Hello,

We sell craft kits through museum shops and our own web shop. We want a wooden robot money box that families build themselves. You put a coin in its hands, and the robot feeds itself and swallows it. We expect to sell 20,000 a year.

It must take coins from 17.9 to 26 mm across, up to 2.4 mm thick and 9 g in weight. A coin should be gone within two seconds, or children put the next one on too early. The savings must come out again without tools.

It lives indoors on a desk or shelf. At rest it must fit in a space 160 mm long, wide and high, and weigh no more than 250 g with its cells. Power is two AA cells, 3 V, rated 0.9 W, and it should still eat when the pair is down to 2.4 V. Children will grab it: the tray, the arms and the head must each stand 20 N from one hand while the other holds the body. Holding it still must not overheat anything. It is for ages eight and up, with an adult helping, under EN 71 and EN IEC 62115.

Buyers build it at the kitchen table with a screwdriver and simple hand tools. No soldering and no pots of glue, please. We like bare wood with a few bright spots of colour.

The kit sells for about 20 euros, so it should leave the works at 6 euros or less, without cells.

Our works is a general toy and household goods factory. It has moulding, press, wire, turning, sheet-cutting, joinery, printing and painting departments, and the usual outside suppliers for castings, rubber, plating, electrical parts and fasteners.

Could you send us a proposal?

Kind regards,
Product manager, craft kits

---

**What one bite asks for**

The coin must rise to the mouth, the mouth must open, and everything must return. The heaviest coin is 0.09 N. The 20 N hand is over two hundred times that, so the hand sizes the structure, and the coin and the moving parts' own weight size the motor. Six euros leaves room for one motor and no circuit board.

**Design decisions**

1. **One motor moves arms and head.** A second motor would add 28 g and have to be kept in step. Instead, two arms and a tray form one frame on a shaft, and two bent links, 56 mm between pins, tie it to the head. The links act 23 mm from the arm shaft and 22 mm from the head hinge. A 55 degree lift therefore opens the head about 53 degrees.

2. **A cam that lets go, not a crank.** A crank would drive the arms down as well as up and could pinch fingers. A hook cam only presses the left arm's tail, then releases it, and the arms and head fall by their own weight. The cam's radius is 20 mm, its hub's 8, and it sits 29 mm from the arm shaft. The tray rests 10 degrees nose down and ends 45 degrees toward the mouth.

3. **Motor upright.** The standard plastic gear motor is 70 mm long, and the body is 64 mm deep inside. Lying down, it would need a deeper body and would also block the mouth: its case reaches to 12 mm from the middle, and the mouth to 22.5. Upright behind the coin's path, it passes its can through the floor between the legs.

4. **Torque.** By estimate the head (48 g) rises 18 mm, the arms and tray (24 g) 36 mm and the coin 55 mm.
   - Work: 8.5 + 8.5 + 4.9 = 22 mJ. Over 150 degrees of cam (2.6 rad) that is 8 mN m on average.
   - The peak with friction is estimated at 20 mN m. The motor stalls at 40 on a stiff 3 V supply.
   - With 0.8 ohm of cells and fuse, stall is about 31 mN m at 3 V and 23 at 2.4 V.

5. **The coin is the switch.** A 0.09 N coin is too light to work a microswitch. Two metal plates 1 mm apart need only its weight: the coin bridges them and starts the motor. A microswitch under the cam then takes over and stops the motor after one turn.

6. **A fuse for the held robot.** At 3 V a stall draws 0.73 A. A resettable fuse holds 0.3 A, which is 0.9 W at 3 V, and trips at 0.6 A.

7. **3 mm plywood, laser cut and left bare.** Twenty-two shapes come from one sheet thickness without tools. Routing loses because the tabs have 0.4 mm relief slits. Screws 2.3 mm thick cut their thread in 1.7 mm slits in the next panel's edge, so the box needs no glue and no nuts at its corners.

8. **Wire shafts, with plastic where parts grip.** The 3 mm shafts are drawn C45 wire and turn in 3.3 mm holes in the plywood, whose wear must be shown by an endurance run. Rockers and collars have 2.9 mm bores and press onto knurls. The link pins are 3 mm thick too, so that one collar fits them and the head shaft.

9. **A stop for the hand.** Two stacked plywood discs, 17 mm across, catch the tail at 60 degrees.
   - A 20 N push at the tray's front edge acts 79 mm from the shaft, and the stop at 17 mm: 20 × 79 / 17 = 93 N on the tail.
   - The upright section at the tail's root is 9.4 × 3 mm, 10.3 mm from that force: 93 × 10.3 / 44 = 22 MPa.
   - The shaft takes both forces, about 110 N, 7 mm outside the middle of the wall. Wire of 2 mm would see 770 / 0.785 = 980 MPa and would have to be hardened. The 3 mm shaft sees 770 / 2.65 = 290 MPa. In a 6 mm hub it would have only 1.5 mm of plastic round it, so the rocker's hub is 7 mm across, which keeps (7 − 3) / 2 = 2 mm, and the arms' seats are 7.3 mm wide.
   - The open head is worse. A 20 N push at its top front edge acts 85 mm from the hinge, and the links at 19.6 mm: 20 × 85 / 19.6 = 87 N. That puts 87 × 23.2 / 17 = 119 N on the tail, and 119 × 10.3 / 44 = 28 MPa on its root. If the left link takes it all, the arm shaft bears about 190 N, and the link pulls 3.5 mm further out than the arm: (190 × 7 + 87 × 3.5) / 2.65 = 620 MPa at 3 mm. Annealed wire doesn't stand that, and C45 does only if drawn hard, so the wire must be ordered with a yield strength above it.
   - Pressed down at rest, the tray pulls on the links, 16.3 mm from the arm shaft: 20 × 79 / 16.3 = 97 N. Half of it bends each end of the head shaft, 10.5 mm outside the middle of the head's side: 48.5 × 10.5 / 0.785 = 650 MPa at 2 mm, but 190 at the 3 mm it has.

**Keeping the coin on the tray**

The plates' front rims turn up to 1.5 mm, and two plywood fences stand along the sides, 30 mm apart. One screw holds each fence and its plate, and the clamp beside the fence keeps it from turning far. Behind the plates a 36 mm wide chute runs to 4 mm from the belly, so no coin drops between them. The mouth is 45 mm wide.

**How each family is made**

- Plywood panels, arms, links, fences, cam, hub and discs: laser. The left wall is also drilled and countersunk in a jig for the motor's screws.
- Contact plates: 0.3 mm DC01 steel, stamped and nickel plated. One blank serves both hands, with the rim bent either way.
- Shafts: drawn wire, cut and knurled. Link pins: cold headed C10C.
- Collars, sleeves, spacers and rockers: moulded PP, with draft. Motor bracket: moulded ABS. At 20,000 kits the small moulds pay, and the colour comes free.
- Bought: gear motor at 48:1, lever microswitch, AA holder with knife switch, fuse, eyes, pads, ring terminals, ties and screws.
- Punch for the collars: turned steel, with a hole 2 mm deep in its end. One goes in each box, but it isn't in the model yet.

**Leads that move with the arms**

Motor, switch, fuse and holder come as one soldered harness. Each tray lead loops loosely outside the body, passes through a 5.5 mm hole in the hand and ends in a ring terminal, which a clamp presses on its plate. The motor's leads slip through a slit in the floor.

**Order of assembly**

1. Fit the bracket, motor, switch, stop discs, hub and cam to the left wall.
2. Screw the holder to the back and tie on the fuse and lead. Add the back and belly to the wall.
3. Build the head. Hang it in the left wall's ear, then close the box with the right wall.
4. Join the legs to the floor, and fit the floor, brace, foot plate and pads.
5. Pass the upper shaft through the head and add its sleeves.
6. Build each arm on the bench with its rocker, pin, link and collar.
7. Screw the plates and fences to the tray. Fit the left arm with its shaft, then the tray and the right arm. Press on the last two collars.
8. Clamp the tray leads, put in the cells and try a coin.

For service, the cells lift out at the rear. With the holder off, a spanner reaches the motor's nuts through the hatch behind it.

**Check against the brief**

- Space of 160 mm each way: met. Length is 140 mm and height 140. Width is 108 over the rods and roughly 130 over the loose leads.
- 250 g: about 207 g by estimate in light plywood, and some 30 g more in a dense sheet. To be weighed.
- Coins: the tray and the mouth have room for every size, but that each one slides in is to be tested. A coin must lie across the slit. Without fences the smallest could lie wholly on one plate, which is 21.5 mm wide, and then nothing would start. The fences stand 30 mm apart, so that even this coin reaches 17.9 − 15 = 2.9 mm past the middle. Its weight then rests on one plate, so that it touches the other too is to be tested.
- Two seconds: to be tested. A free turn takes 0.6 s. Estimates are 0.9 s on fresh cells and 1.9 s at 2.4 V.
- Two AA cells, 3 V: met. 0.9 W: the fuse holds that steadily, but the lift peaks near 0.5 A, or 1.5 W. The mean is to be tested, and whether the rating allows that peak must be asked of the product manager.
- Eating at 2.4 V: to be tested. 23 mN m against 20 is a thin margin. If the robot stalls or takes over two seconds, its head and arms must be made lighter.
- 20 N: to be tested. The head shaft stands it at 3 mm in drawn wire, with 97 × 10.5 / 2.65 = 384 MPa even if one link takes it all. The arm shaft is the one to watch: forcing the open head loads it harder than the tray does, with 620 MPa, so it depends on the wire ordered. The sheet's strength at the tail's root and the head's 3 mm square hinge pegs are still to be worked out.
- No overheating, EN 71 and EN IEC 62115: to be tested. A stall trips the fuse at 3 V, but at 2.4 V it draws only 0.58 A and may not. The motor, of 3 / 0.73 − 0.8 = 3.3 ohm, then turns 0.58² × 3.3 = 1.1 W into heat, and its temperature must be measured by holding the robot still on weak cells. Only if it gets too hot must the fuse trip lower, and any resistance that adds weakens the lift.
- Coins out without tools: to be tested. The head lifts by hand for pouring, but the tray rises with it and stands before the mouth. If it holds coins back, the body needs a door of its own, which isn't drawn.
- No soldering or glue pots: met. Eyes and pads are self-adhesive.
- Simple hand tools: not yet met. A screwdriver, a 5 mm spanner, cutters and a hammer do, but the hollow punch that sets the collars must still be drawn and added to the box. Pressing them on, over an anvil, is the adult's job.
- Bare wood with colour: met by bare plywood with orange collars and green spacers.
- 6 euros: not costed. One motor, no board, bare laser-cut sheet and one plate blank serve it; the punch adds to it.

Other weak spots:

- The cam holds the switch for 51 degrees, or 42 when worn. The motor's coast must be measured on the first samples.
- Screws in a single sheet have only about one diameter of thread.
- The height of the gearbox's locating stud must be checked on the motor bought.

design.py (build123d, millimetres) builds the pieces and their assembly, and ends with product, the parts list, where each made piece names the folder of its shop programs. Its other words: bodies: what moves as one, the first standing still; joins: how the copies of a body hold; joints: a tree, each at 0 in the pose drawn; holds_by: the pair that keeps a setting, or hand, or load; stops: copies that meet at the end of a range; loops: pins that close a linkage; followers: pushed along until they touch; cables: drawn only; order: each copy with the way it comes from, and how far; show: about six seconds of the product at work; carries: the load of its use; yearly: how many are made in a year; spec: the ratings, loads, sizes and flows of such a product; drives: what moves each axis; tools: tool points with their payload. Part 1 of 2:

FILE: design.py
"""Coin-eating robot bank: a kit of laser-cut plywood with one gear motor.

A coin on the tray joins two contact plates and starts the motor. Its hook cam presses the left
arm's tail down, the tray rises, two links tip the head back and the coin slides into the body.
Arms and head fall back by their weight, and the cam comes to rest on the microswitch.
The robot faces -y; its own left is +x.
"""
from math import acos, asin, atan2, cos, degrees, dist, hypot, radians, sin, tan

from build123d import *


# Sheet and its joints
PLY = 3
PLAY = 0.1
SLOT_PLAY = 0.2                 # of a tab in its slot; the corner screws hold the panels
TAB = 9
TAB_LEAD = 0.5
RELIEF = 0.4                    # the slits that let a tab's outer fingers give in a tight slot
RELIEF_AT = 2.2
RELIEF_IN = 2.8
RELIEF_OUT = 3
SCREW, SCREW_HEAD, SCREW_RIM = 2.3, (4, 1.5), 5.8     # the M2.3 pan head of JIS B 1111, and its collar
# Tapping screws are blunt. Behind a single sheet only their lead comes out, 1 mm at most, so that the sheet has full thread.
# The crank screw, a driving pin for 4 N, ends flush. Lengths
COLLAR_SCREWS = {"Short screw": 5, "Crank screw": 6, "Clamp screw": 7, "Panel screw": 8}
LONG_SCREW_L = 10
BOLT, BOLT_CLEAR, SINK_D = 2.5, 2.7, 5.5    # M2.5 with lock nuts, for the motor and the stop
MOTOR_SCREW_L, STOP_SCREW_L = 30, 12
CLEAR = 2.4
PILOT = 1.7
SLIT_DEPTH = 7.5                # a corner screw bites into a slit in the next panel's edge
ROD = 3                         # the shafts are drawn wire; at 2 a hand would bend them
RUN = 3.3                       # hole in which a rod turns
GRIP = 2.9                      # bore that is pushed on a rod; the rod's knurl, 3.15 across, bites 0.25 and is drawn plain
KNURL_L = 4
LEAD_IN = 0.3
DRAFT = 1
GAP = 0.5                       # between pieces that pass each other
END_PLAY = 0.7                  # between a collar and its link; with the gap behind it, each link has over 1 of side play
NICK = 0.6                      # the mark on an edge where a bridge held the piece in the kit's panel

# Heights
PAD_D, PAD_H = 8, 2
LEG_H, BODY_H, HEAD_H = 31, 52, 44
FOOT_TOP = PAD_H + PLY
FLOOR_Z = FOOT_TOP + LEG_H
BODY_Z = FLOOR_Z + PLY
SEAM_Z = BODY_Z + BODY_H
ROOF_Z = SEAM_Z + HEAD_H

# The two boxes; a place on a wall is (y, height above the wall's lower edge)
INNER_X = 33
OUTER_X = INNER_X + PLY
WALL_X = INNER_X + PLY / 2
PANEL_Y = 33.5                  # middle of the front and back panels
BACK_Y = PANEL_Y + PLY / 2
EDGE_Y = 38
CHEEK_CUT, CHEEK_NICK = 7, 14   # height of the bevels on the walls' front edges, and of the nicks from the seam
DECK_W, DECK_D, DECK_R = 77, 78, 1
DECK_TAB_X, ROOF_TAB_Y = 16, 21.5
ROOF_SCREW_Y, FLOOR_SCREW_Y = 7, -12
WIRE_WAY, WIRE_WAY_X = 2, 26    # the motor's leads slip through it into the floor's opening, ready soldered
BELLY_TABS, BELLY_SCREW = (8, 38), 23
BACK_TABS, BACK_SCREW = (9, 36), 20
FACE_TABS, FACE_SCREW = (14, 33), 23.5
NAPE_TABS, NAPE_SCREW = (16.5, 36), 26.5     # closed slots, like those in front
MOUTH_W, MOUTH_H, MOUTH_R = 45, 8, 1.5
HINGE_UP, EAR_R, EAR_HOLE, EAR_PLAY = 3, 5, 4.6, 0.4
HINGE = (PANEL_Y, BODY_H + HINGE_UP)
WINDOW, WINDOW_AT = (8, 3.5), (21, 7)    # in the right wall; nothing passes through it
HATCH = (42, 30)                # shut by the cell holder; a spanner reaches the motor's nuts through it
EYE_D, EYE_X, EYE_UP, EYE_BACK, EYE_H = 22, 16, 24.5, 0.6, 4.2
PUPIL_D, PUPIL_DROP = 12, 3.6
NOSE_D, NOSE_UP = 8, 4.5

# Foot plate and legs
TOE, TOE_R, TOE_NICK = (28.5, -36.5), 24, -70
HEEL, HEEL_R = (21.5, 28), 20.5
WAIST_R, TOE_GAP_R, HEEL_GAP = 70, 5.5, 3
FOOT_SLOT = ((-15.5, 5), (0, 4))    # y and radius of its two ends
PADS = ((29, -47), (24, 36))
LEG_X, LEG_FRONT, LEG_REAR = 31, -8, 22
LEG_TAB_Y, LEG_SCREW_Y = 12, 3
BRACE_REAR, BRACE_RAIL, BRACE_SILL = 17, 4, 11  # its rear edge, and the wood left round and under its window
HIP_TAB, HIP_TAB_Y, HIP_SCREW_Y = 7, -3, 4
HIP_NOTCH = (3, 2)                  # in each wall's lower edge, for the head of a leg's screw

# Gear motor: the TT standard, output 5.4 by 9 with flats 3.7 apart, two holes 17.5 apart, a locating stud 4 by 2 at 11 from the output
CAM_AT = (19, 42)
CASE_W, CASE_T, CASE_TOP, CASE_END, NECK_END = 22.2, 19, 11, -26, -37
CAN_D, CAN_T, CAN_END, CAP_END = 20, 15, -48, -53
OUTPUT_D, OUTPUT_FLATS, OUTPUT_L, FLATS_L = 5.4, 3.7, 9, 7
MOUNT_PITCH, MOUNT_DOWN = 17.5, 20
LOCATOR_D, LOCATOR_H, LOCATOR_DOWN = 4, 2, 11
TAG_Y, TAG_IN, TAG_L = 7, 4, 2.5
MOTOR_HOLES = [(CAM_AT[0] + s * MOUNT_PITCH / 2, CAM_AT[1] - MOUNT_DOWN) for s in (-1, 1)]
BRACKET_L, BRACKET_H, BRACKET_WEB, BRACKET_WALL, BRACKET_ROW = 17, 6, 2, 1.4, 5
MOTOR_X = INNER_X - BRACKET_WEB

# Hook cam, as it rests on the switch; angles run from +y toward +z
HUB_R, CAM_R = 8, 20
FLANK_R = (CAM_R + HUB_R) / 2       # the flank rises from hub to dwell in half a turn; a 9 g coin asks 20 mN m at most, of 40 at stall
DWELL_FROM, DWELL_TO = 248, 254     # so short that the switch trips only as the tail drops off the hook
FLANK_AT = CAM_R - FLANK_R
HOOK_T, THROAT_Y = 4.5, -2.5
CRANK_R, CRANK_ANGLE = 10.5, 278
HUB_X = MOTOR_X + OUTPUT_L - PLY    # the cam is screwed to the output's end, and its hub runs 1 clear of the wall, 0.6 in sheet of 3.2
STOP_AT, STOP_D = (-2, 11), 17

# Microswitch: the subminiature standard, holes 9.5 apart
SWITCH_L, SWITCH_H, SWITCH_T, SWITCH_PITCH = 20, 10, 6.5, 9.5
SWITCH_HOLES = 13.5
SWITCH_TOP = 7                      # above its holes
TERMINALS, TERMINAL_END = (-8, 0.8, 8), -7   # common, normally open, normally closed
LEVER_Y, LEVER_L, LEVER_W, LEVER_T, LEVER_FREE = -8.5, 16.5, 4, 0.3, 12
LEVER_TOP = CAM_AT[1] - CAM_R - SWITCH_HOLES
OVERTRAVEL = 1.5                    # the cam presses the lever's tip so far past the point where it trips

# Arms; a place on an arm is measured from the shaft, along the arm to the rear and across it
PIVOT = (-9, 34)
ARM_X = HUB_X + PLY
ARM_SLOPE, ARM_L, ARM_HALF = 13, 64, 7.2
LOBE, LOBE_R = (-21, 10), 6
TAIL, TAIL_R = (11.5, -4), 9        # the arc that the cam bears on; they meet below their line of centres, so that friction helps the lift
TAIL_FROM, TAIL_TO, TIP_R = 22, 117, 1.5
HUMP = ((-12, ARM_HALF), (-8, 8.5), (2, 8.5))
SEAT_D, FORK_L = 7.3, 7
ROCKER_SCREWS = (-9, -19.5)
ROCKER_W, ROCKER_T, ROCKER_BOSS, ROCKER_HUB = 6, 3, 9.5, 7
ROCKER_X = ARM_X + PLY
SPACER_D, SPACER_H = 7, 3
SEAT_WEB = 7                        # whole wood between the shaft and the two slots above it, behind the arm
TONGUE, TONGUE_SLIT = 5, (2.2, 7)

# Tray; a place on it is measured from the middle of its cross bar
TRAY_AT, TRAY_TILT = (-62, -2), 10  # nose down, so that a coin starts to slide only when the tray aims near the mouth
BAR_W, TRAY_HALF, TRAY_FRONT, TRAY_BOW, TRAY_REAR = 15, 22, -15, 2.5, 19
CHUTE_W, CHUTE_END = 36, 30         # the tray runs on behind the plates to 4 from the belly, so that no coin drops between them in a slow lift
TRAY_GRIP, TRAY_SLIT = 0.2, 6       # its split tabs' interference in the arms' mortises, and their slits' depth
LEAD_D, WIRE_D = 1.6, 1.4
LEAD_HOLE = 5.5
PLATE_T, PLATE_GAP, PLATE_FRONT, PLATE_R, PLATE_TAIL, PLATE_END = 0.3, 1, -8, 4, 8, 33
LIP_FROM, LIP_TO, LIP_H, LIP_BEND = 2, 18, 1.5, 0.3     # each plate's front rim is turned up, and keeps the coin on
PLATE_HOLE, PLATE_GRID, PLATE_PITCH = 2.8, (10.5, 8.5), (6.4, 6.2)
FENCE_APART, FENCE_R = 30, 3        # so near that the smallest coin, 17.9 across, always reaches both plates
PLATE_SCREW, CLAMP_SCREW = ((TRAY_HALF + FENCE_APART / 2) / 2, 0), (29, 0)      # the plate screw also holds the fence
RING_D, RING_T, BARREL_D, BARREL = 5, 0.4, 2.4, (4, 8)  # the ring terminal on each tray lead; its barrel, from the screw

# Links
HEAD_SHAFT = (16, 17)               # on the head's side
LINK_KNEE, LINK_W, LINK_FOOT_R = (21, 22), 12, 6.3  # from the lower pin
LINK_X = ROCKER_X + GAP
COLLAR_D, COLLAR_H = 7.5, 5
COLLAR_X = LINK_X + PLY + END_PLAY
SLEEVE_H = LINK_X - OUTER_X         # it fills the gap from head to link, and keeps the link out of the cam's plane
ROD_OUT = 2                         # past its collar; the punch that presses a collar on is hollow so deep, and stops on the rod's end
ROD_END = COLLAR_X + COLLAR_H + ROD_OUT
PIN_L, PIN_HEAD_D, PIN_HEAD_H = ROD_END - ARM_X, 5.2, 1
HEAD_SHAFT_L = 2 * ROD_END
ARM_SHAFT_L = 2 * (ROCKER_X + ROCKER_T)

# Holder for two AA cells (IEC LR6), with a knife switch between them
HOLDER_L, HOLDER_D, HOLDER_H, HOLDER_END, HOLDER_FLOOR = 64, 18, 32, 3.5, 1      # 1 clear of each wall
HOLDER_UP = 28
HOLDER_SCREW_X = 25             # under the cells
CELL_D, CELL_L, CELL_OUT, CELL_APART = 14.3, 50.3, 8.8, 7.6
RIVET_D, RIVET_HEAD_D, RIVET_HEAD_H, STUD_H = 2, 5.5, 0.8, 0.9
HOLDER_RIB = (2, 9, 1.2)            # on each end, higher than the two rivets beside it, so that no coin can touch both
KNIFE_L, KNIFE_W, KNIFE_T = 29, 5, 0.5
CELL_ROOM = HOLDER_L - 2 * HOLDER_END

# Cable ties for the two tray leads and the fuse, each round a bar at a panel's lower edge, with its head outside
TIE_W, TIE_T, TIE_BAR, TIE_HEAD = 2.5, 1, 5.4, (4.5, 4.5, 3.5)
TIE_SLOT, TIE_UP = (3, 2.2), 3.9    # the bar's middle
LEFT_TIE_Y, RIGHT_TIE_X, FUSE_X = 13.5, -24, 6
FUSE_L, FUSE_W, FUSE_TAB = 12, 5.2, (4, 4, 0.2)


def polar(r, angle, centre=(0, 0)):
    return (centre[0] + r * cos(radians(angle)), centre[1] + r * sin(radians(angle)))


def heading(a, b):
    return degrees(atan2(b[1] - a[1], b[0] - a[0]))


def meet(a, ra, b, rb, side=1):
    """The point ra from a and rb from b, to the left (1) or right (-1) of the line from a to b."""
    d = dist(a, b)
    return polar(ra, heading(a, b) + side * degrees(acos((ra * ra + d * d - rb * rb) / (2 * ra * d))), a)


def on_arm(place, lift=0):
    """Where a place on the arm lies on the body's wall."""
    return polar(hypot(*place), heading((0, 0), place) + ARM_SLOPE - lift, PIVOT)


LOW_PIN = on_arm(LOBE)
TOP_PIN = (HEAD_SHAFT[0], BODY_H + HEAD_SHAFT[1])
LINK_END = (TOP_PIN[0] - LOW_PIN[0], TOP_PIN[1] - LOW_PIN[1])
CRANK_PIN = polar(CRANK_R, CRANK_ANGLE)
TIP = polar(TAIL_R - TIP_R, TAIL_FROM, TAIL)


def lift_until(place, r, centre, radius, side):
    """The arms' lift at which a circle on the arm touches a circle on the wall."""
    return heading(PIVOT, on_arm(place)) - heading(PIVOT, meet(PIVOT, hypot(*place), centre, radius + r, side))


def linkage(lift):
    """How far the head has opened, and a link has turned on its arm, at a lift of the arms."""
    low = on_arm(LOBE, lift)
    top = meet(low, hypot(*LINK_END), HINGE, dist(HINGE, TOP_PIN))
    return heading(HINGE, TOP_PIN) - heading(HINGE, top), heading(low, top) - heading(LOW_PIN, TOP_PIN) + lift


def lift_by_flank(turn):
    """The arms' lift while the cam's flank bears on the tail, at a turn of the cam from rest."""
    return lift_until(TAIL, TAIL_R, polar(FLANK_AT, DWELL_TO + turn, CAM_AT), FLANK_R, -1)


CAM_LIFT = lift_until(TAIL, TAIL_R, CAM_AT, CAM_R, -1)          # 55 degrees: the tray then slopes 45 toward the mouth
ARM_RANGE = lift_until(TIP, TIP_R, STOP_AT, STOP_D / 2, 1)      # 60 degrees: the stop discs catch the overthrow
HEAD_RANGE, LINK_RANGE = linkage(ARM_RANGE)


# Features of the plywood sketches. An edge place is (u, v, angle): angle 0 points out toward +v.

def tabs(places, width=TAB, relieved=True):
    for u, v, angle in places:
        with Locations(Location((u, v), angle)):
            w, top = width / 2, PLY - TAB_LEAD
            Polygon((-w, 0), (w, 0), (w, top), (w - TAB_LEAD, PLY), (TAB_LEAD - w, PLY), (-w, top), align=None)
            for s in (-1, 1) if relieved else ():
                with Locations((s * RELIEF_AT, (PLY - RELIEF_IN) / 2)):
                    Rectangle(RELIEF, PLY + RELIEF_IN, mode=Mode.SUBTRACT)
                with Locations((s * (RELIEF_AT + RELIEF_OUT / 2), -RELIEF_IN)):
                    Rectangle(RELIEF_OUT + RELIEF, RELIEF, mode=Mode.SUBTRACT)


def screw_slits(places):
    for u, v, angle in places:
        with Locations(Location((u, v), angle)):
            Rectangle(PILOT, 2 * SLIT_DEPTH, mode=Mode.SUBTRACT)


def slots(places, angle=0, length=TAB):
    with Locations(*places):
        Rectangle(length + SLOT_PLAY, PLY + SLOT_PLAY, rotation=angle, mode=Mode.SUBTRACT)


def holes(places, d):
    with Locations(*places):
        Circle(d / 2, mode=Mode.SUBTRACT)


def nicks(places):
    holes(places, NICK)


def tie_ways(places):
    for u in places:
        with Locations(*[(u, TIE_UP + s * (TIE_BAR + TIE_SLOT[1]) / 2) for s in (-1, 1)]):
            Rectangle(*TIE_SLOT, mode=Mode.SUBTRACT)


def both_edges(heights):
    return [(s * INNER_X, v, -s * 90) for s in (-1, 1) for v in heights]


def hull(a, ra, b, rb, mode=Mode.ADD):
    """Two circles and the tangents between them."""
    way, spread = heading(a, b), degrees(acos((ra - rb) / dist(a, b)))
    Polygon(polar(ra, way - spread, a), polar(rb, way - spread, b), polar(rb, way + spread, b), polar(ra, way + spread, a), align=None, mode=mode)
    for centre, r in ((a, ra), (b, rb)):
        with Locations(centre):
            Circle(r, mode=mode)


def corners(sketch, places):
    return [min(sketch.vertices(), key=lambda v: dist((v.X, v.Y), p)) for p in places]


# Foot plate, legs and floor

def make_foot_plate():
    waist = meet(TOE, TOE_R + WAIST_R, HEEL, HEEL_R + WAIST_R, -1)
    gap_end = meet(TOE, TOE_R + TOE_GAP_R, (-TOE[0], TOE[1]), TOE_R + TOE_GAP_R)
    toe_in, toe_out = (polar(TOE_R, heading(TOE, p), TOE) for p in (gap_end, waist))
    heel_out, heel_in = polar(HEEL_R, heading(HEEL, waist), HEEL), polar(HEEL_R, 180, HEEL)
    with BuildPart() as part:
        with BuildSketch():
            with BuildLine():
                RadiusArc((0, gap_end[1] + TOE_GAP_R), toe_in, TOE_GAP_R)
                ThreePointArc(toe_in, polar(TOE_R, -60, TOE), toe_out)
                RadiusArc(toe_out, heel_out, WAIST_R)
                ThreePointArc(heel_out, polar(HEEL_R, 90, HEEL), heel_in)
                Polyline(heel_in, (heel_in[0], HEEL[1] - HEEL_GAP), (0, HEEL[1] - HEEL_GAP), (0, gap_end[1] + TOE_GAP_R))
            make_face()
            nicks([polar(TOE_R, TOE_NICK, TOE)])
            mirror(about=Plane.YZ)
            (front, front_r), (rear, rear_r) = FOOT_SLOT
            hull((0, front), front_r, (0, rear), rear_r, Mode.SUBTRACT)
            slots([(x, LEG_TAB_Y) for x in (-LEG_X, 0, LEG_X)], 90)
            holes([(x, LEG_SCREW_Y) for x in (-LEG_X, LEG_X)], CLEAR)
        extrude(amount=PLY)
    return part.part


def make_leg():
    with BuildPart() as part:
        with BuildSketch():
            Polygon((LEG_FRONT, 0), (LEG_REAR, 0), (LEG_REAR, LEG_H), (LEG_FRONT, LEG_H), align=None)
            tabs([(LEG_TAB_Y, 0, 180)])
            tabs([(HIP_TAB_Y, LEG_H, 0)], HIP_TAB, relieved=False)
            screw_slits([(LEG_SCREW_Y, 0, 180), (HIP_SCREW_Y, LEG_H, 0)])
        extrude(amount=PLY)
    return part.part


def make_centre_brace():
    with BuildPart() as part:
        with BuildSketch():
            Polygon((LEG_FRONT, 0), (BRACE_REAR, 0), (BRACE_REAR, LEG_H), (LEG_FRONT, LEG_H), align=None)
            with Locations((LEG_FRONT + BRACE_RAIL, BRACE_SILL)):
                RectangleRounded(BRACE_REAR - LEG_FRONT - 2 * BRACE_RAIL, LEG_H - BRACE_SILL - BRACE_RAIL, DECK_R, align=Align.MIN, mode=Mode.SUBTRACT)
            tabs([(LEG_TAB_Y, 0, 180), (LEG_TAB_Y, LEG_H, 0)], relieved=False)
        extrude(amount=PLY)
    return part.part


def make_floor():
    with BuildPart() as part:
        with BuildSketch():
            RectangleRounded(DECK_W, DECK_D, DECK_R)
            slots([(x, y) for x in (-DECK_TAB_X, DECK_TAB_X) for y in (-PANEL_Y, PANEL_Y)])
            slots([(x, HIP_TAB_Y) for x in (-LEG_X, LEG_X)], 90, HIP_TAB)
            slots([(0, LEG_TAB_Y)], 90)
            with Locations((MOTOR_X - CASE_T / 2 + GAP, CAM_AT[0])):    # the motor's can passes here
                RectangleRounded(CAN_T + 4 * GAP, CAN_D + 2 * GAP, DECK_R, mode=Mode.SUBTRACT)
            with Locations((WIRE_WAY_X, CAM_AT[0])):
                Rectangle(WIRE_WAY, DECK_D, align=(Align.CENTER, Align.MIN), mode=Mode.SUBTRACT)
            holes([(s * x, y) for s in (-1, 1) for x, y in ((WALL_X, FLOOR_SCREW_Y), (LEG_X, HIP_SCREW_Y))], CLEAR)
        extrude(amount=PLY)
    return part.part


# Body

def body_wall():
    """What both side walls have: the ear of the head's hinge, the corner joints and the arm shaft's seat."""
    with BuildSketch() as wall:
        Polygon((-EDGE_Y, 0), (EDGE_Y, 0), (EDGE_Y, HINGE[1]), (PANEL_Y - EAR_R, HINGE[1]), (PANEL_Y - EAR_R, BODY_H),
                (-BACK_Y, BODY_H), (-EDGE_Y, BODY_H - CHEEK_CUT), align=None)
        with Locations(HINGE):
            Circle(EAR_R)
        holes([HINGE], EAR_HOLE)
        slots([(-PANEL_Y, v) for v in BELLY_TABS] + [(PANEL_Y, v) for v in BACK_TABS], 90)
        holes([(-PANEL_Y, BELLY_SCREW), (PANEL_Y, BACK_SCREW)], CLEAR)
        screw_slits([(FLOOR_SCREW_Y, 0, 180)])
        with Locations((HIP_SCREW_Y, 0)):
            Rectangle(*HIP_NOTCH, align=(Align.CENTER, Align.MIN), mode=Mode.SUBTRACT)
        nicks([(-EDGE_Y, BODY_H - CHEEK_NICK)])
        holes([PIVOT], RUN)         # closed all round: a hand that forces the head against the stop bears on it with 21 MPa
        with Locations((PIVOT[0], PIVOT[1] + SEAT_WEB)):
            Rectangle(TONGUE_SLIT[0], BODY_H, align=(Align.CENTER, Align.MIN), mode=Mode.SUBTRACT)
            with Locations((TONGUE, 0)):
                Rectangle(*TONGUE_SLIT, align=(Align.CENTER, Align.MIN), mode=Mode.SUBTRACT)
    return wall.sketch


def make_left_wall():
    with BuildPart() as part:
        with BuildSketch():
            add(body_wall())
            holes([CAM_AT], OUTPUT_D + 2 * GAP)
            holes([STOP_AT], BOLT_CLEAR)
            holes([(CAM_AT[0] + s * SWITCH_PITCH / 2, SWITCH_HOLES) for s in (-1, 1)], PILOT)
            tie_ways([LEFT_TIE_Y])
        extrude(amount=PLY)
        with Locations(*[(*at, PLY) for at in MOTOR_HOLES]):
            CounterSinkHole(BOLT_CLEAR / 2, SINK_D / 2, counter_sink_angle=90)
    return part.part


def make_right_wall():
    with BuildPart() as part:
        with BuildSketch():
            add(body_wall())
            with Locations(WINDOW_AT):
                RectangleRounded(*WINDOW, DECK_R, mode=Mode.SUBTRACT)
        extrude(amount=PLY)
    return part.part


def make_belly():
    with BuildPart() as part:
        with BuildSketch() as panel:
            Rectangle(2 * INNER_X, BODY_H, align=(Align.CENTER, Align.MIN))
            with Locations((0, BODY_H)):
                Rectangle(MOUTH_W, 2 * MOUTH_H, mode=Mode.SUBTRACT)
            fillet(corners(panel, [(s * MOUTH_W / 2, v) for s in (-1, 1) for v in (BODY_H, BODY_H - MOUTH_H)]), MOUTH_R)
            tabs(both_edges(BELLY_TABS) + [(x, 0, 180) for x in (-DECK_TAB_X, DECK_TAB_X)])
            screw_slits(both_edges([BELLY_SCREW]))
        extrude(amount=PLY)
    return part.part


def make_back():
    with BuildPart() as part:
        with BuildSketch():
            Rectangle(2 * INNER_X, BODY_H - GAP, align=(Align.CENTER, Align.MIN))
            tabs(both_edges(BACK_TABS) + [(x, 0, 180) for x in (-DECK_TAB_X, DECK_TAB_X)])
            screw_slits(both_edges([BACK_SCREW]))
            holes([(x, HOLDER_UP) for x in (-HOLDER_SCREW_X, HOLDER_SCREW_X)], PILOT)
            with Locations((0, HOLDER_UP)):
                RectangleRounded(*HATCH, PLY, mode=Mode.SUBTRACT)
            tie_ways([RIGHT_TIE_X, FUSE_X])
        extrude(amount=PLY)
    return part.part


# Head

def make_head_side():
    notch_r = EAR_R + GAP
    with BuildPart() as part:
        with BuildSketch():
            Polygon((-BACK_Y, 0), (PANEL_Y - notch_r, 0), (PANEL_Y - notch_r, HINGE_UP), (PANEL_Y, HINGE_UP + notch_r), (EDGE_Y, HINGE_UP + notch_r),
                    (EDGE_Y, HEAD_H), (-BACK_Y, HEAD_H), (-EDGE_Y, HEAD_H - CHEEK_CUT), (-EDGE_Y, CHEEK_CUT), align=None)
            holes([(PANEL_Y, HINGE_UP)], 2 * notch_r)
            tabs([(y, HEAD_H, 0) for y in (-ROOF_TAB_Y, ROOF_TAB_Y)])
            screw_slits([(ROOF_SCREW_Y, HEAD_H, 0)])
            slots([(-PANEL_Y, v) for v in FACE_TABS] + [(PANEL_Y, v) for v in NAPE_TABS], 90)
            holes([(-PANEL_Y, FACE_SCREW), (PANEL_Y, NAPE_SCREW)], CLEAR)
            holes([HEAD_SHAFT], RUN)
            nicks([(-EDGE_Y, v) for v in (CHEEK_NICK, HEAD_H - CHEEK_NICK)])
        extrude(amount=PLY)
    return part.part


def make_face_panel():
    lip, low = MOUTH_W / 2 - GAP, GAP - MOUTH_H
    with BuildPart() as part:
        with BuildSketch() as panel:
            Polygon((-INNER_X, GAP), (-lip, GAP), (-lip, low), (lip, low), (lip, GAP), (INNER_X, GAP), (INNER_X, HEAD_H), (-INNER_X, HEAD_H), align=None)
            fillet(corners(panel, [(s * lip, v) for s in (-1, 1) for v in (GAP, low)]), MOUTH_R)
            tabs(both_edges(FACE_TABS) + [(x, HEAD_H, 0) for x in (-DECK_TAB_X, DECK_TAB_X)])
            screw_slits(both_edges([FACE_SCREW]))
            holes([(0, NOSE_UP)], PILOT)
        extrude(amount=PLY)
    return part.part


def make_head_back():
    neck, shoulder = INNER_X - EAR_PLAY, HINGE_UP + EAR_R + GAP
    with BuildPart() as part:
        with BuildSketch():
            Polygon((-neck, GAP), (neck, GAP), (neck, shoulder), (INNER_X, shoulder), (INNER_X, HEAD_H),
                    (-INNER_X, HEAD_H), (-INNER_X, shoulder), (-neck, shoulder), align=None)
            tabs([(s * neck, HINGE_UP, -s * 90) for s in (-1, 1)], PLY, relieved=False)     # the pegs that turn in the ears
            tabs(both_edges(NAPE_TABS) + [(x, HEAD_H, 0) for x in (-DECK_TAB_X, DECK_TAB_X)])
            screw_slits(both_edges([NAPE_SCREW]))
        extrude(amount=PLY)
    return part.part


def make_roof():
    with BuildPart() as part:
        with BuildSketch():
            RectangleRounded(DECK_W, DECK_D, DECK_R)
            slots([(x, y) for x in (-DECK_TAB_X, DECK_TAB_X) for y in (-PANEL_Y, PANEL_Y)])
            slots([(x, y) for x in (-WALL_X, WALL_X) for y in (-ROOF_TAB_Y, ROOF_TAB_Y)], 90)
            holes([(x, ROOF_SCREW_Y) for x in (-WALL_X, WALL_X)], CLEAR)
            nicks([(x, -DECK_D / 2) for x in (-DECK_W / 3, 0, DECK_W / 3)])
        extrude(amount=PLY)
    return part.part


def disc(d, bore):
    with BuildPart() as part:
        with BuildSketch():
            Circle(d / 2)
            holes([(0, 0)], bore)
        extrude(amount=PLY)
    return part.part


def make_nose():
    return disc(NOSE_D, CLEAR)


# Cam and stop

def make_stop_disc():
    return disc(STOP_D, BOLT_CLEAR)


def cam_outline():
    """The round flank presses the tail down and then presses the switch, and the hook's end lets the tail go."""
    flank, foot = polar(FLANK_AT, DWELL_TO), polar(HUB_R, DWELL_TO + 180)
    inner_r = CAM_R - HOOK_T
    throat_top, throat_low = ((THROAT_Y, -(r * r - THROAT_Y ** 2) ** 0.5) for r in (HUB_R, inner_r))
    with BuildSketch() as outline:
        with BuildLine():
            RadiusArc(polar(CAM_R, DWELL_FROM), polar(CAM_R, DWELL_TO), -CAM_R)
            ThreePointArc(polar(CAM_R, DWELL_TO), polar(FLANK_R, DWELL_TO + 90, flank), foot)
            ThreePointArc(foot, polar(HUB_R, 180), throat_top)
            Line(throat_top, throat_low)
            RadiusArc(throat_low, polar(inner_r, DWELL_FROM), inner_r)
            Line(polar(inner_r, DWELL_FROM), polar(CAM_R, DWELL_FROM))
        make_face()
        fillet(corners(outline, [throat_top, throat_low, polar(inner_r, DWELL_FROM), polar(CAM_R, DWELL_FROM)]), 1)
    return outline.sketch


def make_cam_hub():
    # It has the cam's outline, so that the two press the switch's lever over its whole width
    with BuildSketch() as flatted:
        Circle(OUTPUT_D / 2 + PLAY / 4)
        Rectangle(OUTPUT_FLATS + PLAY / 2, 2 * OUTPUT_D, rotation=CRANK_ANGLE, mode=Mode.INTERSECT)
    with BuildPart() as part:
        with BuildSketch():
            add(cam_outline())
            add(flatted.sketch, mode=Mode.SUBTRACT)
            holes([CRANK_PIN], PILOT)
        extrude(amount=PLY)
    return part.part


def make_cam():
    with BuildPart() as part:
        with BuildSketch():
            add(cam_outline())
            holes([(0, 0), CRANK_PIN], CLEAR)
        extrude(amount=PLY)
    return part.part


# Arms, tray and links

def arm_front():
    """What both arms have: the round hand with the tray's mortise and the lead's hole, and the lobe for the link."""
    with BuildSketch() as arm:
        Rectangle(ARM_L, 2 * ARM_HALF, align=(Align.MAX, Align.CENTER))
        with Locations((-ARM_L, 0)):
            Circle(ARM_HALF)
        hull((LOBE[0], 0), LOBE_R, LOBE, LOBE_R)
        holes([LOBE], RUN)
        holes([(u, 0) for u in ROCKER_SCREWS], PILOT)
        with Locations(Location(TRAY_AT, TRAY_TILT - ARM_SLOPE)):
            slots([(0, 0)])
            holes([(0, PLY / 2 + 1)], LEAD_HOLE)
    return arm.sketch


def make_left_arm():
    heel = (0, -ARM_HALF)
    under = polar(TIP_R, heading(TIP, heel) + degrees(acos(TIP_R / dist(TIP, heel))), TIP)
    tip, root = polar(TAIL_R, TAIL_FROM, TAIL), polar(TAIL_R, TAIL_TO, TAIL)
    with BuildPart() as part:
        with BuildSketch():
            with BuildLine():
                Polyline(root, *HUMP[::-1], heel, under)
                RadiusArc(under, tip, -TIP_R)
                RadiusArc(tip, root, -TAIL_R)
            make_face()
            add(arm_front())
            holes([(0, 0)], SEAT_D)
        extrude(amount=PLY)
    return part.part


def make_right_arm():
    with BuildPart() as part:
        with BuildSketch() as outline:
            add(arm_front())
            Rectangle(FORK_L, 2 * ARM_HALF, align=(Align.MIN, Align.CENTER))
            hull((0, 0), SEAT_D / 2, (2 * FORK_L, 0), SEAT_D / 2, Mode.SUBTRACT)
            fillet([v for v in outline.vertices() if v.X > FORK_L - PLAY], 1.5)
        extrude(amount=PLY)
    return part.part


def make_tray():
    with BuildPart() as part:
        with BuildSketch() as outline:
            with BuildLine():
                ThreePointArc((-TRAY_HALF, TRAY_FRONT), (0, TRAY_FRONT - TRAY_BOW), (TRAY_HALF, TRAY_FRONT))
                Polyline((TRAY_HALF, TRAY_FRONT), (TRAY_HALF, TRAY_REAR), (-TRAY_HALF, TRAY_REAR), (-TRAY_HALF, TRAY_FRONT))
            make_face()
            fillet(corners(outline, [(s * TRAY_HALF, TRAY_REAR) for s in (-1, 1)]), PLATE_R)
            fillet(corners(outline, [(s * TRAY_HALF, TRAY_FRONT) for s in (-1, 1)]), DECK_R)
            Rectangle(2 * ARM_X, BAR_W)
            RectangleRounded(CHUTE_W, CHUTE_END, PLATE_R, align=(Align.CENTER, Align.MIN))
            tabs([(s * ARM_X, 0, -s * 90) for s in (-1, 1)], TAB + SLOT_PLAY + TRAY_GRIP, relieved=False)
            with GridLocations(2 * ARM_X, 2 * RELIEF_AT, 2, 2):
                Rectangle(2 * TRAY_SLIT, RELIEF, mode=Mode.SUBTRACT)
            holes([(s * x, y) for s in (-1, 1) for x, y in (PLATE_SCREW, CLAMP_SCREW)], PILOT)
            holes([(s * x, y) for s in (-1, 1) for x, y in PLATE_HOLES], PLATE_HOLE)
            nicks([(0, TRAY_FRONT - TRAY_BOW)])
        extrude(amount=PLY)
    return part.part


def make_tray_clamp():
    """Presses a lead's ring terminal on the contact plate's tail, and keeps the fence beside it from turning."""
    with BuildPart() as part:
        with BuildSketch():
            with Locations((TRAY_HALF + GAP, 0)):
                Rectangle(ARM_X - TRAY_HALF - GAP - PLAY, BAR_W, align=(Align.MIN, Align.CENTER))
            with Locations((CLAMP_SCREW[0] + BARREL[0] - GAP, 0)):      # the slot that keys the terminal's barrel is cut through, where a groove would be hidden
                Rectangle(BAR_W, BARREL_D + GAP, align=(Align.MIN, Align.CENTER), mode=Mode.SUBTRACT)
            holes([CLAMP_SCREW], CLEAR)
        extrude(amount=PLY)
    return part.part


def make_tray_fence():
    """Keeps the coin across the gap between the contact plates; drawn from its screw."""
    with BuildPart() as part:
        with BuildSketch():
            with Locations((0, PLATE_FRONT + GAP)):
                RectangleRounded(TRAY_HALF - FENCE_APART / 2, TRAY_REAR - PLATE_FRONT - GAP, FENCE_R, align=(Align.CENTER, Align.MIN))
            holes([(0, 0)], CLEAR)
        extrude(amount=PLY)
    return part.part


# (x, y, corner radius); two plates a gap apart make up the tray's one perforated field, for the coin to bridge
PLATE_OUTLINE = [(PLATE_GAP / 2, PLATE_FRONT, 0.5), (TRAY_HALF, PLATE_FRONT, 3), (TRAY_HALF, -PLATE_TAIL / 2, 0.5),
                 (PLATE_END, -PLATE_TAIL / 2, 1), (PLATE_END, PLATE_TAIL / 2, 1), (TRAY_HALF, PLATE_TAIL / 2, 0.5),
                 (TRAY_HALF, TRAY_REAR, PLATE_R), (PLATE_GAP / 2, TRAY_REAR, 0.5)]
PLATE_HOLES = [(PLATE_GRID[0] + i * PLATE_PITCH[0], PLATE_GRID[1] + j * PLATE_PITCH[1]) for i in (-1, 0) for j in (-1, 0, 1)]


def make_contact_plate():
    with BuildPart() as part:
        with BuildSketch() as outline:
            Polygon(*[corner[:2] for corner in PLATE_OUTLINE], align=None)
            for x, y, r in PLATE_OUTLINE:
                fillet(corners(outline, [(x, y)]), r)
            holes(PLATE_HOLES, PLATE_HOLE)
            holes([PLATE_SCREW, CLAMP_SCREW], CLEAR)
        extrude(amount=PLATE_T)
        with BuildSketch(Plane.YZ.offset(LIP_FROM)):
            inner, outer = PLATE_FRONT - LIP_BEND, PLATE_FRONT - LIP_BEND - PLATE_T
            with BuildLine():
                Line((PLATE_FRONT, 0), (PLATE_FRONT, PLATE_T))
                RadiusArc((PLATE_FRONT, PLATE_T), (inner, PLATE_T + LIP_BEND), LIP_BEND)
                Polyline((inner, PLATE_T + LIP_BEND), (inner, LIP_H), (outer, LIP_H), (outer, PLATE_T + LIP_BEND))
                RadiusArc((outer, PLATE_T + LIP_BEND), (PLATE_FRONT, 0), -PLATE_T - LIP_BEND)
            make_face()
        extrude(amount=LIP_TO - LIP_FROM)
        fillet(part.edges().filter_by(Axis.Y).group_by(Axis.Z)[-1], GAP)
    return part.part


def make_right_contact_plate():
    with BuildPart() as part:
        add(make_contact_plate())
        mirror(about=Plane.YZ, mode=Mode.REPLACE)
    return part.part


def make_link():
    # A plain bent bar with a round foot that clears the rocker
    with BuildPart() as part:
        with BuildSketch():
            hull((0, 0), LINK_FOOT_R, LINK_KNEE, LINK_W / 2)
            hull(LINK_KNEE, LINK_W / 2, LINK_END, LINK_W / 2)
            holes([(0, 0), LINK_END], RUN)
            nicks([polar(LINK_W / 2, heading((0, 0), LINK_KNEE) + 90, LINK_KNEE)])
        extrude(amount=PLY)
    return part.part


# Steel rods

def rod(length):
    with BuildPart() as part:
        Cylinder(ROD / 2, length)
        chamfer(part.edges().filter_by(GeomType.CIRCLE), LEAD_IN)
    return part.part


def make_arm_shaft():
    return rod(ARM_SHAFT_L)


def make_head_shaft():
    return rod(HEAD_SHAFT_L)


def turned(profile):
    """A round piece about z, from its half section as (radius, z)."""
    with BuildPart() as part:
        with BuildSketch(Plane.XZ):
            Polygon(*profile, align=None)
        revolve(axis=Axis.Z)
    return part.part


PIN_PROFILE = [(0, -PIN_HEAD_H), (PIN_HEAD_D / 2 - LEAD_IN, -PIN_HEAD_H), (PIN_HEAD_D / 2, LEAD_IN - PIN_HEAD_H), (PIN_HEAD_D / 2, 0),
               (ROD / 2, 0), (ROD / 2, PIN_L - LEAD_IN), (ROD / 2 - LEAD_IN, PIN_L), (0, PIN_L)]


def make_link_pin():
    return turned(PIN_PROFILE)


# Mouldings

def bush(d, height, bore, edge):
    top_r = d / 2 - height * tan(radians(DRAFT))
    with BuildPart() as part:
        with BuildSketch(Plane.XZ) as half:
            Polygon((bore / 2, 0), (d / 2, 0), (top_r, height), (bore / 2, height), align=None)
            fillet(corners(half, [(top_r, height)]), edge)
            chamfer(corners(half, [(bore / 2, 0)]), LEAD_IN)
        revolve(axis=Axis.Z)
    return part.part


def make_collar():
    return bush(COLLAR_D, COLLAR_H, GRIP, 1)


def make_sleeve():
    return bush(COLLAR_D, SLEEVE_H, RUN, 1)


def make_spacer():
    return bush(SPACER_D, SPACER_H, CLEAR, 0.5)


def make_rocker():
    """Its hub is pressed on the arm shaft and lies in the arm's seat; two screws hold its lever to the arm."""
    with BuildPart() as part:
        with BuildSketch():
            Circle(ROCKER_BOSS / 2)
            hull((0, 0), ROCKER_W / 2, (ROCKER_SCREWS[-1], 0), ROCKER_W / 2)
        extrude(amount=ROCKER_T)
        with BuildSketch():
            Circle(ROCKER_HUB / 2)
        extrude(amount=OUTER_X + GAP - ROCKER_X, taper=DRAFT)
        Hole(GRIP / 2)
        chamfer(part.edges().group_by(Axis.Z)[0], LEAD_IN)
        with Locations(*[(u, 0) for u in ROCKER_SCREWS]):
            Hole(CLEAR / 2)
    return part.part


def make_motor_bracket():
    """A perforated channel between wall and gearbox; its flanges square the motor."""
    inner = CASE_W / 2 + PLAY
    with BuildPart() as part:
        with BuildSketch():
            Rectangle(2 * (inner + BRACKET_WALL), BRACKET_L)
        extrude(amount=BRACKET_H, taper=DRAFT / 2)
        with BuildSketch(Plane.XY.offset(BRACKET_WEB)):
            Rectangle(2 * inner, 2 * BRACKET_L)
        extrude(amount=BRACKET_H, taper=-DRAFT / 2, mode=Mode.SUBTRACT)
        chamfer(part.edges().filter_by(Axis.Y).group_by(Axis.Z)[-1].sort_by(Axis.X)[1:3], LEAD_IN)
        fillet(part.edges().filter_by(Axis.Y).group_by(Axis.Z)[1], BRACKET_WALL / 2)
        with GridLocations(MOUNT_PITCH, BRACKET_ROW, 2, 3):
            Hole(BOLT_CLEAR / 2)
        with GridLocations(MOUNT_PITCH / 2, 0, 2, 1):
            Hole(BOLT_CLEAR / 2)
        with GridLocations(0, 2 * (MOUNT_DOWN - BRACKET_ROW - LOCATOR_DOWN), 1, 2):     # room for the gearbox's stud, either way up
            Hole(LOCATOR_D / 2 + GAP)
    return part.part


# Bought: gear motor. Its output points along +z from the case's face, and its can lies toward -y.

def motor_round(d, flats, start, end):
    with BuildPart() as part:
        with BuildSketch(Plane.XZ.offset(-start)):
            with Locations((0, -CASE_T / 2)):
                Circle(d / 2)
                Rectangle(d, flats, mode=Mode.INTERSECT)
        extrude(amount=start - end)
    return part.part


def make_gearbox():
    with BuildPart() as part:
        with BuildSketch() as case:
            Polygon((-CASE_W / 2, CASE_END), (CASE_W / 2, CASE_END), (CASE_W / 2, CASE_TOP), (-CASE_W / 2, CASE_TOP), align=None)
            fillet(case.vertices().group_by(Axis.Y)[-1], 5)
        extrude(amount=-CASE_T)
        fillet([e for e in part.edges() if e.center().Y > CASE_END + PLAY and e.bounding_box().size.Z < PLAY], 1)
        add(motor_round(CASE_W, CAN_T + 2, CASE_END, NECK_END))
        with Locations((0, CASE_TOP + 2.5, -CASE_T / 2)):
            Box(5, 5, 2.6)
        with Locations((0, -LOCATOR_DOWN)):
            Cylinder(LOCATOR_D / 2, LOCATOR_H, align=(Align.CENTER, Align.CENTER, Align.MIN))
        with Locations((0, CASE_TOP + 2.5), *[(s * MOUNT_PITCH / 2, -MOUNT_DOWN) for s in (-1, 1)]):
            Hole(1.5)
        Hole(OUTPUT_D / 2 + PLAY / 2, depth=CASE_T - 2)
    return part.part


def make_motor_can():
    return motor_round(CAN_D, CAN_T, NECK_END, CAN_END)


def make_motor_cap():
    with BuildPart() as part:
        add(motor_round(CAN_D, CAN_T, CAN_END, CAP_END))
        add(motor_round(10, 9, CAP_END, CAP_END - 1))
        with Locations(*[(s * TAG_Y, CAP_END - TAG_L / 2, -CASE_T / 2 - TAG_IN) for s in (-1, 1)]):
            Box(1.6, TAG_L, 0.4)
    return part.part


def make_output_shaft():
    with BuildPart() as part:
        with Locations((0, 0, 2 - CASE_T + PLAY)):
            Cylinder(OUTPUT_D / 2, CASE_T - 2 - PLAY + OUTPUT_L - FLATS_L, align=(Align.CENTER, Align.CENTER, Align.MIN))
        with BuildSketch():
            Circle(OUTPUT_D / 2)
            Rectangle(OUTPUT_FLATS, 2 * OUTPUT_D, rotation=CRANK_ANGLE, mode=Mode.INTERSECT)
        extrude(amount=OUTPUT_L)
        with Locations((0, 0, OUTPUT_L)):
            Hole(0.9, depth=7)
    return part.part


# Bought: microswitch, from the middle of its two holes, lying on z = 0

def make_microswitch():
    with BuildPart() as part:
        with BuildSketch():
            with Locations((0, SWITCH_TOP - SWITCH_H / 2)):
                RectangleRounded(SWITCH_L, SWITCH_H, 0.8)
            holes([(s * SWITCH_PITCH / 2, 0) for s in (-1, 1)], CLEAR)
        extrude(amount=SWITCH_T)
    return part.part


def make_switch_terminal():
    with BuildPart() as part:
        with Locations((0, TERMINAL_END, SWITCH_T / 2)):
            Box(0.5, SWITCH_TOP - SWITCH_H - TERMINAL_END, 2.4, align=(Align.CENTER, Align.MIN, Align.CENTER))
    return part.part


def make_switch_button():
    with BuildPart() as part:
        with Locations((-2.5, SWITCH_TOP, SWITCH_T / 2)):
            Box(1.6, LEVER_TOP - LEVER_T - SWITCH_TOP, 3, align=(Align.CENTER, Align.MIN, Align.CENTER))
    return part.part


LEVER_R = (LEVER_TOP - SWITCH_TOP) / 2
LEVER_AT = (LEVER_Y, SWITCH_TOP + LEVER_R)
LEVER_FLANK = polar(FLANK_AT, DWELL_TO, (0, CAM_AT[1] - SWITCH_HOLES))
LEVER_REST = heading(LEVER_AT, LEVER_FLANK) - degrees(asin((FLANK_R + LEVER_R) / dist(LEVER_AT, LEVER_FLANK)))      # as it lies under the resting cam


def make_switch_lever():
    with BuildPart() as part:
        with BuildSketch(Plane.XY.offset((SWITCH_T - LEVER_W) / 2)):
            Circle(LEVER_R)
            with Locations((0, LEVER_R)):
                Rectangle(LEVER_L, LEVER_T, align=(Align.MIN, Align.MAX))
        extrude(amount=LEVER_W)
    return part.part


# Bought: battery holder, from the middle of its back, open toward +y

def make_battery_holder():
    with BuildPart() as part:
        with BuildSketch(Plane.YZ) as end:
            Rectangle(HOLDER_D, HOLDER_H, align=(Align.MIN, Align.CENTER))
            fillet(end.vertices().group_by(Axis.X)[-1], 3)
            holes([(CELL_OUT, s * CELL_APART) for s in (-1, 1)], RIVET_D)
        extrude(amount=HOLDER_L / 2, both=True)
        with BuildSketch(Plane.YZ):
            for s in (-1, 1):
                with Locations((CELL_OUT, s * CELL_APART)):
                    Circle(CELL_D / 2 + PLAY)
            with Locations((CELL_OUT + 3, 0)):      # the long walls reach past the cells' middles and snap over them
                Rectangle(HOLDER_D, HOLDER_H, align=(Align.MIN, Align.CENTER))
            with Locations((HOLDER_FLOOR, 0)):
                Rectangle(HOLDER_D, 2 * CELL_APART, align=(Align.MIN, Align.CENTER))
        extrude(amount=CELL_ROOM / 2, both=True, mode=Mode.SUBTRACT)
        with Locations((-(HOLDER_L - HOLDER_END) / 2, CELL_OUT - KNIFE_W / 2 - PLAY, -CELL_APART - KNIFE_W / 2 - PLAY)):
            Box(KNIFE_T + PLAY, HOLDER_D, HOLDER_H, align=(Align.CENTER, Align.MIN, Align.MIN), mode=Mode.SUBTRACT)
        with BuildSketch(Plane.XZ):
            with Locations((-HOLDER_SCREW_X, 0), (HOLDER_SCREW_X, 0)):
                Circle(CLEAR / 2)
        extrude(amount=-HOLDER_FLOOR, mode=Mode.SUBTRACT)
        with Locations(*[(s * (HOLDER_L + HOLDER_RIB[0]) / 2, CELL_OUT, 0) for s in (-1, 1)]):
            Box(*HOLDER_RIB)
    return part.part

def riveted(inside):
    """A contact in the holder's end wall, from the wall's inner face."""
    out = -HOLDER_END - RIVET_HEAD_H
    return turned([(0, out), (RIVET_HEAD_D / 2 - 1, out), (RIVET_HEAD_D / 2, -HOLDER_END), (RIVET_D / 2, -HOLDER_END), (RIVET_D / 2, 0), *inside])


def make_plus_contact():
    return riveted([(RIVET_HEAD_D / 2, 0), (RIVET_HEAD_D / 2 - 0.5, STUD_H), (0, STUD_H)])


def make_minus_contact():
    coil = CELL_ROOM - CELL_L - STUD_H
    return riveted([(4.5, 0), (3, coil), (2.4, coil), (3.7, 0.6), (0, 0.6)])


def make_knife_switch():
    with BuildPart() as part:
        with BuildSketch():
            hull((0, 0), KNIFE_W / 2, (0, KNIFE_L), KNIFE_W / 2)
            holes([(0, 0)], RIVET_D)
            hull((0, 2 * CELL_APART), RIVET_D / 2, (-KNIFE_W, 2 * CELL_APART), RIVET_D / 2 + 1, Mode.SUBTRACT)
        extrude(amount=KNIFE_T / 2, both=True)
    return part.part


def make_cell():
    r = CELL_D / 2
    return turned([(0, 0), (r - 0.4, 0), (r, 0.5), (r, CELL_L - 1.7), (r - 0.4, CELL_L - 1.2), (2.55, CELL_L - 1.2), (2.55, CELL_L), (0, CELL_L)])


# Bought: fuse and cable ties, from the middle of the bar on a panel's outer face

def make_fuse():
    with BuildPart() as part:
        with BuildSketch(Plane.YZ):
            with Locations((0, LEAD_D / 2)):
                SlotOverall(FUSE_W, LEAD_D)
        extrude(amount=FUSE_L / 2, both=True)
    return part.part


def make_fuse_tab():
    with BuildPart() as part:
        Box(*FUSE_TAB)
    return part.part


def make_cable_tie():
    with BuildPart() as part:
        with BuildSketch(Plane.YZ) as loop:
            with Locations((0, (LEAD_D - PLY) / 2)):
                RectangleRounded(TIE_BAR + 2 * TIE_T, PLY + LEAD_D + 2 * TIE_T, TIE_T + GAP)
                Rectangle(TIE_BAR, PLY + LEAD_D, mode=Mode.SUBTRACT)
            fillet(corners(loop, [(s * TIE_BAR / 2, LEAD_D) for s in (-1, 1)]), GAP)
        extrude(amount=TIE_W / 2, both=True)
        with Locations((0, 0, LEAD_D)):
            Box(*TIE_HEAD, align=(Align.CENTER, Align.CENTER, Align.MIN))
    return part.part


# Bought: ring terminal, from the middle of its ring, with its crimped barrel toward +x

def make_ring_terminal():
    with BuildPart() as part:
        with BuildSketch():
            Circle(RING_D / 2)
            Rectangle(BARREL[1], BARREL_D - GAP, align=(Align.MIN, Align.CENTER))
            holes([(0, 0)], CLEAR)
        extrude(amount=RING_T)
        with BuildSketch(Plane.YZ.offset(BARREL[0])):
            RectangleRounded(BARREL_D, BARREL_D, 1, align=(Align.CENTER, Align.MIN))
        extrude(amount=BARREL[1] - BARREL[0])
    return part.part


# Bought: eyes, pads, screws and nuts

def make_eye_back():
    return turned([(0, 0), (EYE_D / 2, 0), (EYE_D / 2, EYE_BACK), (0, EYE_BACK)])


def make_pupil():
    return turned([(0, 0), (PUPIL_D / 2, 0), (PUPIL_D / 2, 0.4), (0, 0.4)])


def make_eye_dome():
    r, wall = EYE_D / 2 - 0.8, 0.25
    with BuildPart() as part:
        with BuildSketch(Plane.XZ):
            Ellipse(r, EYE_H)
            Rectangle(EYE_D, 2 * wall)
            Ellipse(r - wall, EYE_H - wall, mode=Mode.SUBTRACT)
            Rectangle(EYE_D, EYE_D, align=Align.MIN, mode=Mode.INTERSECT)
        revolve(axis=Axis.Z)
    return part.part


def make_foot_pad():
    return turned([(0, -PAD_H), (PAD_D / 2 - 0.65, -PAD_H), (PAD_D / 2, 0), (0, 0)])


def cross_recess(top):
    with BuildSketch(Plane.XY.offset(top)) as cross:
        Rectangle(2.6, 0.7)
        Rectangle(0.7, 2.6)
    return extrude(cross.sketch, amount=-1.2, mode=Mode.PRIVATE)


def screw(d, length, head=SCREW_HEAD, rim_d=None):
    """A pan-head screw with a cross recess; rim_d is its collar."""
    head_r, head_h, rim_h = head[0] / 2, head[1], 0.4
    rim = [(rim_d / 2, 0), (rim_d / 2, rim_h), (head_r, rim_h)] if rim_d else [(head_r, 0)]
    with BuildPart() as part:
        with BuildSketch(Plane.XZ) as half:
            Polygon((0, -length), (d / 2 - LEAD_IN, -length), (d / 2, LEAD_IN - length), (d / 2, 0), *rim, (head_r, head_h), (0, head_h), align=None)
            fillet(corners(half, [(head_r, head_h)]), 1)
        revolve(axis=Axis.Z)
        add(cross_recess(head_h), mode=Mode.SUBTRACT)
    return part.part


def make_short_screw():
    return screw(SCREW, COLLAR_SCREWS["Short screw"], rim_d=SCREW_RIM)


def make_crank_screw():
    return screw(SCREW, COLLAR_SCREWS["Crank screw"], rim_d=SCREW_RIM)


def make_clamp_screw():
    return screw(SCREW, COLLAR_SCREWS["Clamp screw"], rim_d=SCREW_RIM)


def make_panel_screw():
    return screw(SCREW, COLLAR_SCREWS["Panel screw"], rim_d=SCREW_RIM)


def make_long_screw():
    return screw(SCREW, LONG_SCREW_L)


def make_stop_screw():
    return screw(BOLT, STOP_SCREW_L, (5, 2.1))


SINK_H = (SINK_D - BOLT) / 2


def make_motor_screw():
    head_r = 4.7 / 2
    with BuildPart() as part:
        add(turned([(0, -MOTOR_SCREW_L), (BOLT / 2 - LEAD_IN, -MOTOR_SCREW_L), (BOLT / 2, LEAD_IN - MOTOR_SCREW_L), (BOLT / 2, -SINK_H),
                    (head_r, head_r - SINK_D / 2), (head_r, 0), (0, 0)]))
        add(cross_recess(0), mode=Mode.SUBTRACT)
    return part.part


def make_lock_nut():
    with BuildPart() as part:
        with BuildSketch():
            RegularPolygon(5 / 2, 6, major_radius=False)
        extrude(amount=2)
        Cylinder(4.7 / 2, 2.75, align=(Align.CENTER, Align.CENTER, Align.MIN))
        Hole(BOLT / 2)
    return part.part


# Places

SIDES = (1, -1)     # left, right


def side(x, z=0, at=(0, 0)):
    """A flat piece that stands fore and aft, from x toward +x."""
    return Location(Plane((x, at[0], z + at[1]), (0, 1, 0), (1, 0, 0)))


def across(y, z):
    """A flat piece that stands across the robot, with its middle at y."""
    return Location(Plane((0, y + PLY / 2, z), (1, 0, 0), (0, -1, 0)))


def outward(s, x, z=0, at=(0, 0)):
    """A screw, pin or collar on side s, with its +z pointing away from the middle."""
    return Location(Plane((s * x, at[0], z + at[1]), (0, 1, 0), (s, 0, 0)))


def ply_at(s, x):
    """Where the sheet begins whose inner face lies x from the middle, on side s."""
    return x if s > 0 else -x - PLY


def spot(x, at):
    return [x, at[0], BODY_Z + at[1]]


def xyz(place):
    return [round(v, 3) for v in place.position]


DOWN = Rot(180, 0, 0)
ARM = Pos(*spot(0, PIVOT)) * Rot(ARM_SLOPE, 0, 0)
TRAY = ARM * Pos(0, *TRAY_AT) * Rot(TRAY_TILT - ARM_SLOPE, 0, 0) * Pos(0, 0, PLY / 2)     # its top face
FACE = across(-PANEL_Y, SEAM_Z) * Pos(0, 0, PLY)
MOTOR = side(MOTOR_X, BODY_Z, CAM_AT)
SWITCH = side(OUTER_X, BODY_Z, (CAM_AT[0], SWITCH_HOLES))
HOLDER = Pos(0, BACK_Y, BODY_Z + HOLDER_UP)
KNIFE = HOLDER * side(-(HOLDER_L - HOLDER_END) / 2, 0, (CELL_OUT, -CELL_APART))
LEFT_TIE = side(OUTER_X, BODY_Z, (LEFT_TIE_Y, TIE_UP))
RIGHT_TIE, FUSE = (Location(Plane((x, BACK_Y, BODY_Z + TIE_UP), (-1, 0, 0), (0, 1, 0))) for x in (RIGHT_TIE_X, FUSE_X))


def ring_place(s):
    """The ring terminal on side s, on its plate's tail."""
    return TRAY * Rot(0, 0, 90 - s * 90) * Pos(*CLAMP_SCREW, PLATE_T)


def cell_end(s, level):
    """The inner face of the holder's end on side s, at the upper (1) or lower (-1) cell, with +z pointing inward."""
    return HOLDER * outward(-s, -CELL_ROOM / 2, 0, (CELL_OUT, level * CELL_APART))


if __name__ == "__main__":
    leg, head_side, stop_disc, link = make_leg(), make_head_side(), make_stop_disc(), make_link()
    clamp, fence = make_tray_clamp(), make_tray_fence()
    pin, collar, sleeve, spacer, rocker = make_link_pin(), make_collar(), make_sleeve(), make_spacer(), make_rocker()
    plus, minus, cell, terminal, pad = make_plus_contact(), make_minus_contact(), make_cell(), make_switch_terminal(), make_foot_pad()
    eye_back, pupil, dome = make_eye_back(), make_pupil(), make_eye_dome()
    short_screw, clamp_screw, panel_screw = make_short_screw(), make_clamp_screw(), make_panel_screw()
    long_screw, motor_screw = make_long_screw(), make_motor_screw()
    ring, lock_nut, tie, fuse_tab = make_ring_terminal(), make_lock_nut(), make_cable_tie(), make_fuse_tab()
    assembly = Compound(children=[
        Pos(0, 0, PAD_H) * make_foot_plate(),  # Foot plate-1
        *[Pos(s * x, y, PAD_H) * pad for x, y in PADS for s in SIDES],  # Foot pad
        *[side(s * LEG_X - PLY / 2, FOOT_TOP) * leg for s in SIDES],  # Leg
        side(-PLY / 2, FOOT_TOP) * make_centre_brace(),  # Centre brace-1
        Pos(0, 0, FLOOR_Z) * make_floor(),  # Floor-1
        side(INNER_X, BODY_Z) * make_left_wall(),  # Left wall-1
        side(-OUTER_X, BODY_Z) * make_right_wall(),  # Right wall-1
        across(-PANEL_Y, BODY_Z) * make_belly(),  # Belly-1
        across(PANEL_Y, BODY_Z) * make_back(),  # Back-1
        *[side(OUTER_X + k * PLY, BODY_Z, STOP_AT) * stop_disc for k in (0, 1)],  # Stop disc
        MOTOR * Pos(0, BRACKET_ROW - MOUNT_DOWN, BRACKET_WEB) * DOWN * make_motor_bracket(),  # Motor bracket-1
        MOTOR * make_gearbox(),  # Gearbox-1
        MOTOR * make_motor_can(),  # Motor can-1
        MOTOR * make_motor_cap(),  # Motor cap-1
        MOTOR * make_output_shaft(),  # Output shaft-1
        side(HUB_X, BODY_Z, CAM_AT) * make_cam_hub(),  # Cam hub-1
        side(ARM_X, BODY_Z, CAM_AT) * make_cam(),  # Cam-1
        SWITCH * make_microswitch(),  # Microswitch-1
        *[SWITCH * Pos(u, 0) * terminal for u in TERMINALS],  # Switch terminal
        SWITCH * make_switch_button(),  # Switch button-1
        SWITCH * Location(LEVER_AT, LEVER_REST) * make_switch_lever(),  # Switch lever-1
        HOLDER * make_battery_holder(),  # Battery holder-1
        *[cell_end(s, -s) * plus for s in SIDES],  # Plus contact
        *[cell_end(s, s) * minus for s in SIDES],  # Minus contact
        KNIFE * make_knife_switch(),  # Knife switch-1
        *[cell_end(s, s) * Pos(0, 0, CELL_ROOM - CELL_L - STUD_H) * cell for s in SIDES],  # Cell
        FUSE * make_fuse(),  # Fuse-1
        *[FUSE * Pos(s * (FUSE_L + FUSE_TAB[0]) / 2, 0, LEAD_D / 2) * fuse_tab for s in SIDES],  # Fuse tab
        *[place * tie for place in (LEFT_TIE, RIGHT_TIE, FUSE)],  # Cable tie
        side(0, BODY_Z, PIVOT) * make_arm_shaft(),  # Arm shaft-1
        ARM * side(ARM_X) * make_left_arm(),  # Left arm-1
        ARM * side(-ROCKER_X) * make_right_arm(),  # Right arm-1
        *[ARM * outward(s, ROCKER_X) * rocker for s in SIDES],  # Rocker
        *[ARM * outward(s, ROCKER_X + ROCKER_T, 0, (ROCKER_SCREWS[0], 0)) * spacer for s in SIDES],  # Spacer
        *[ARM * outward(s, ARM_X, 0, LOBE) * pin for s in SIDES],  # Link pin
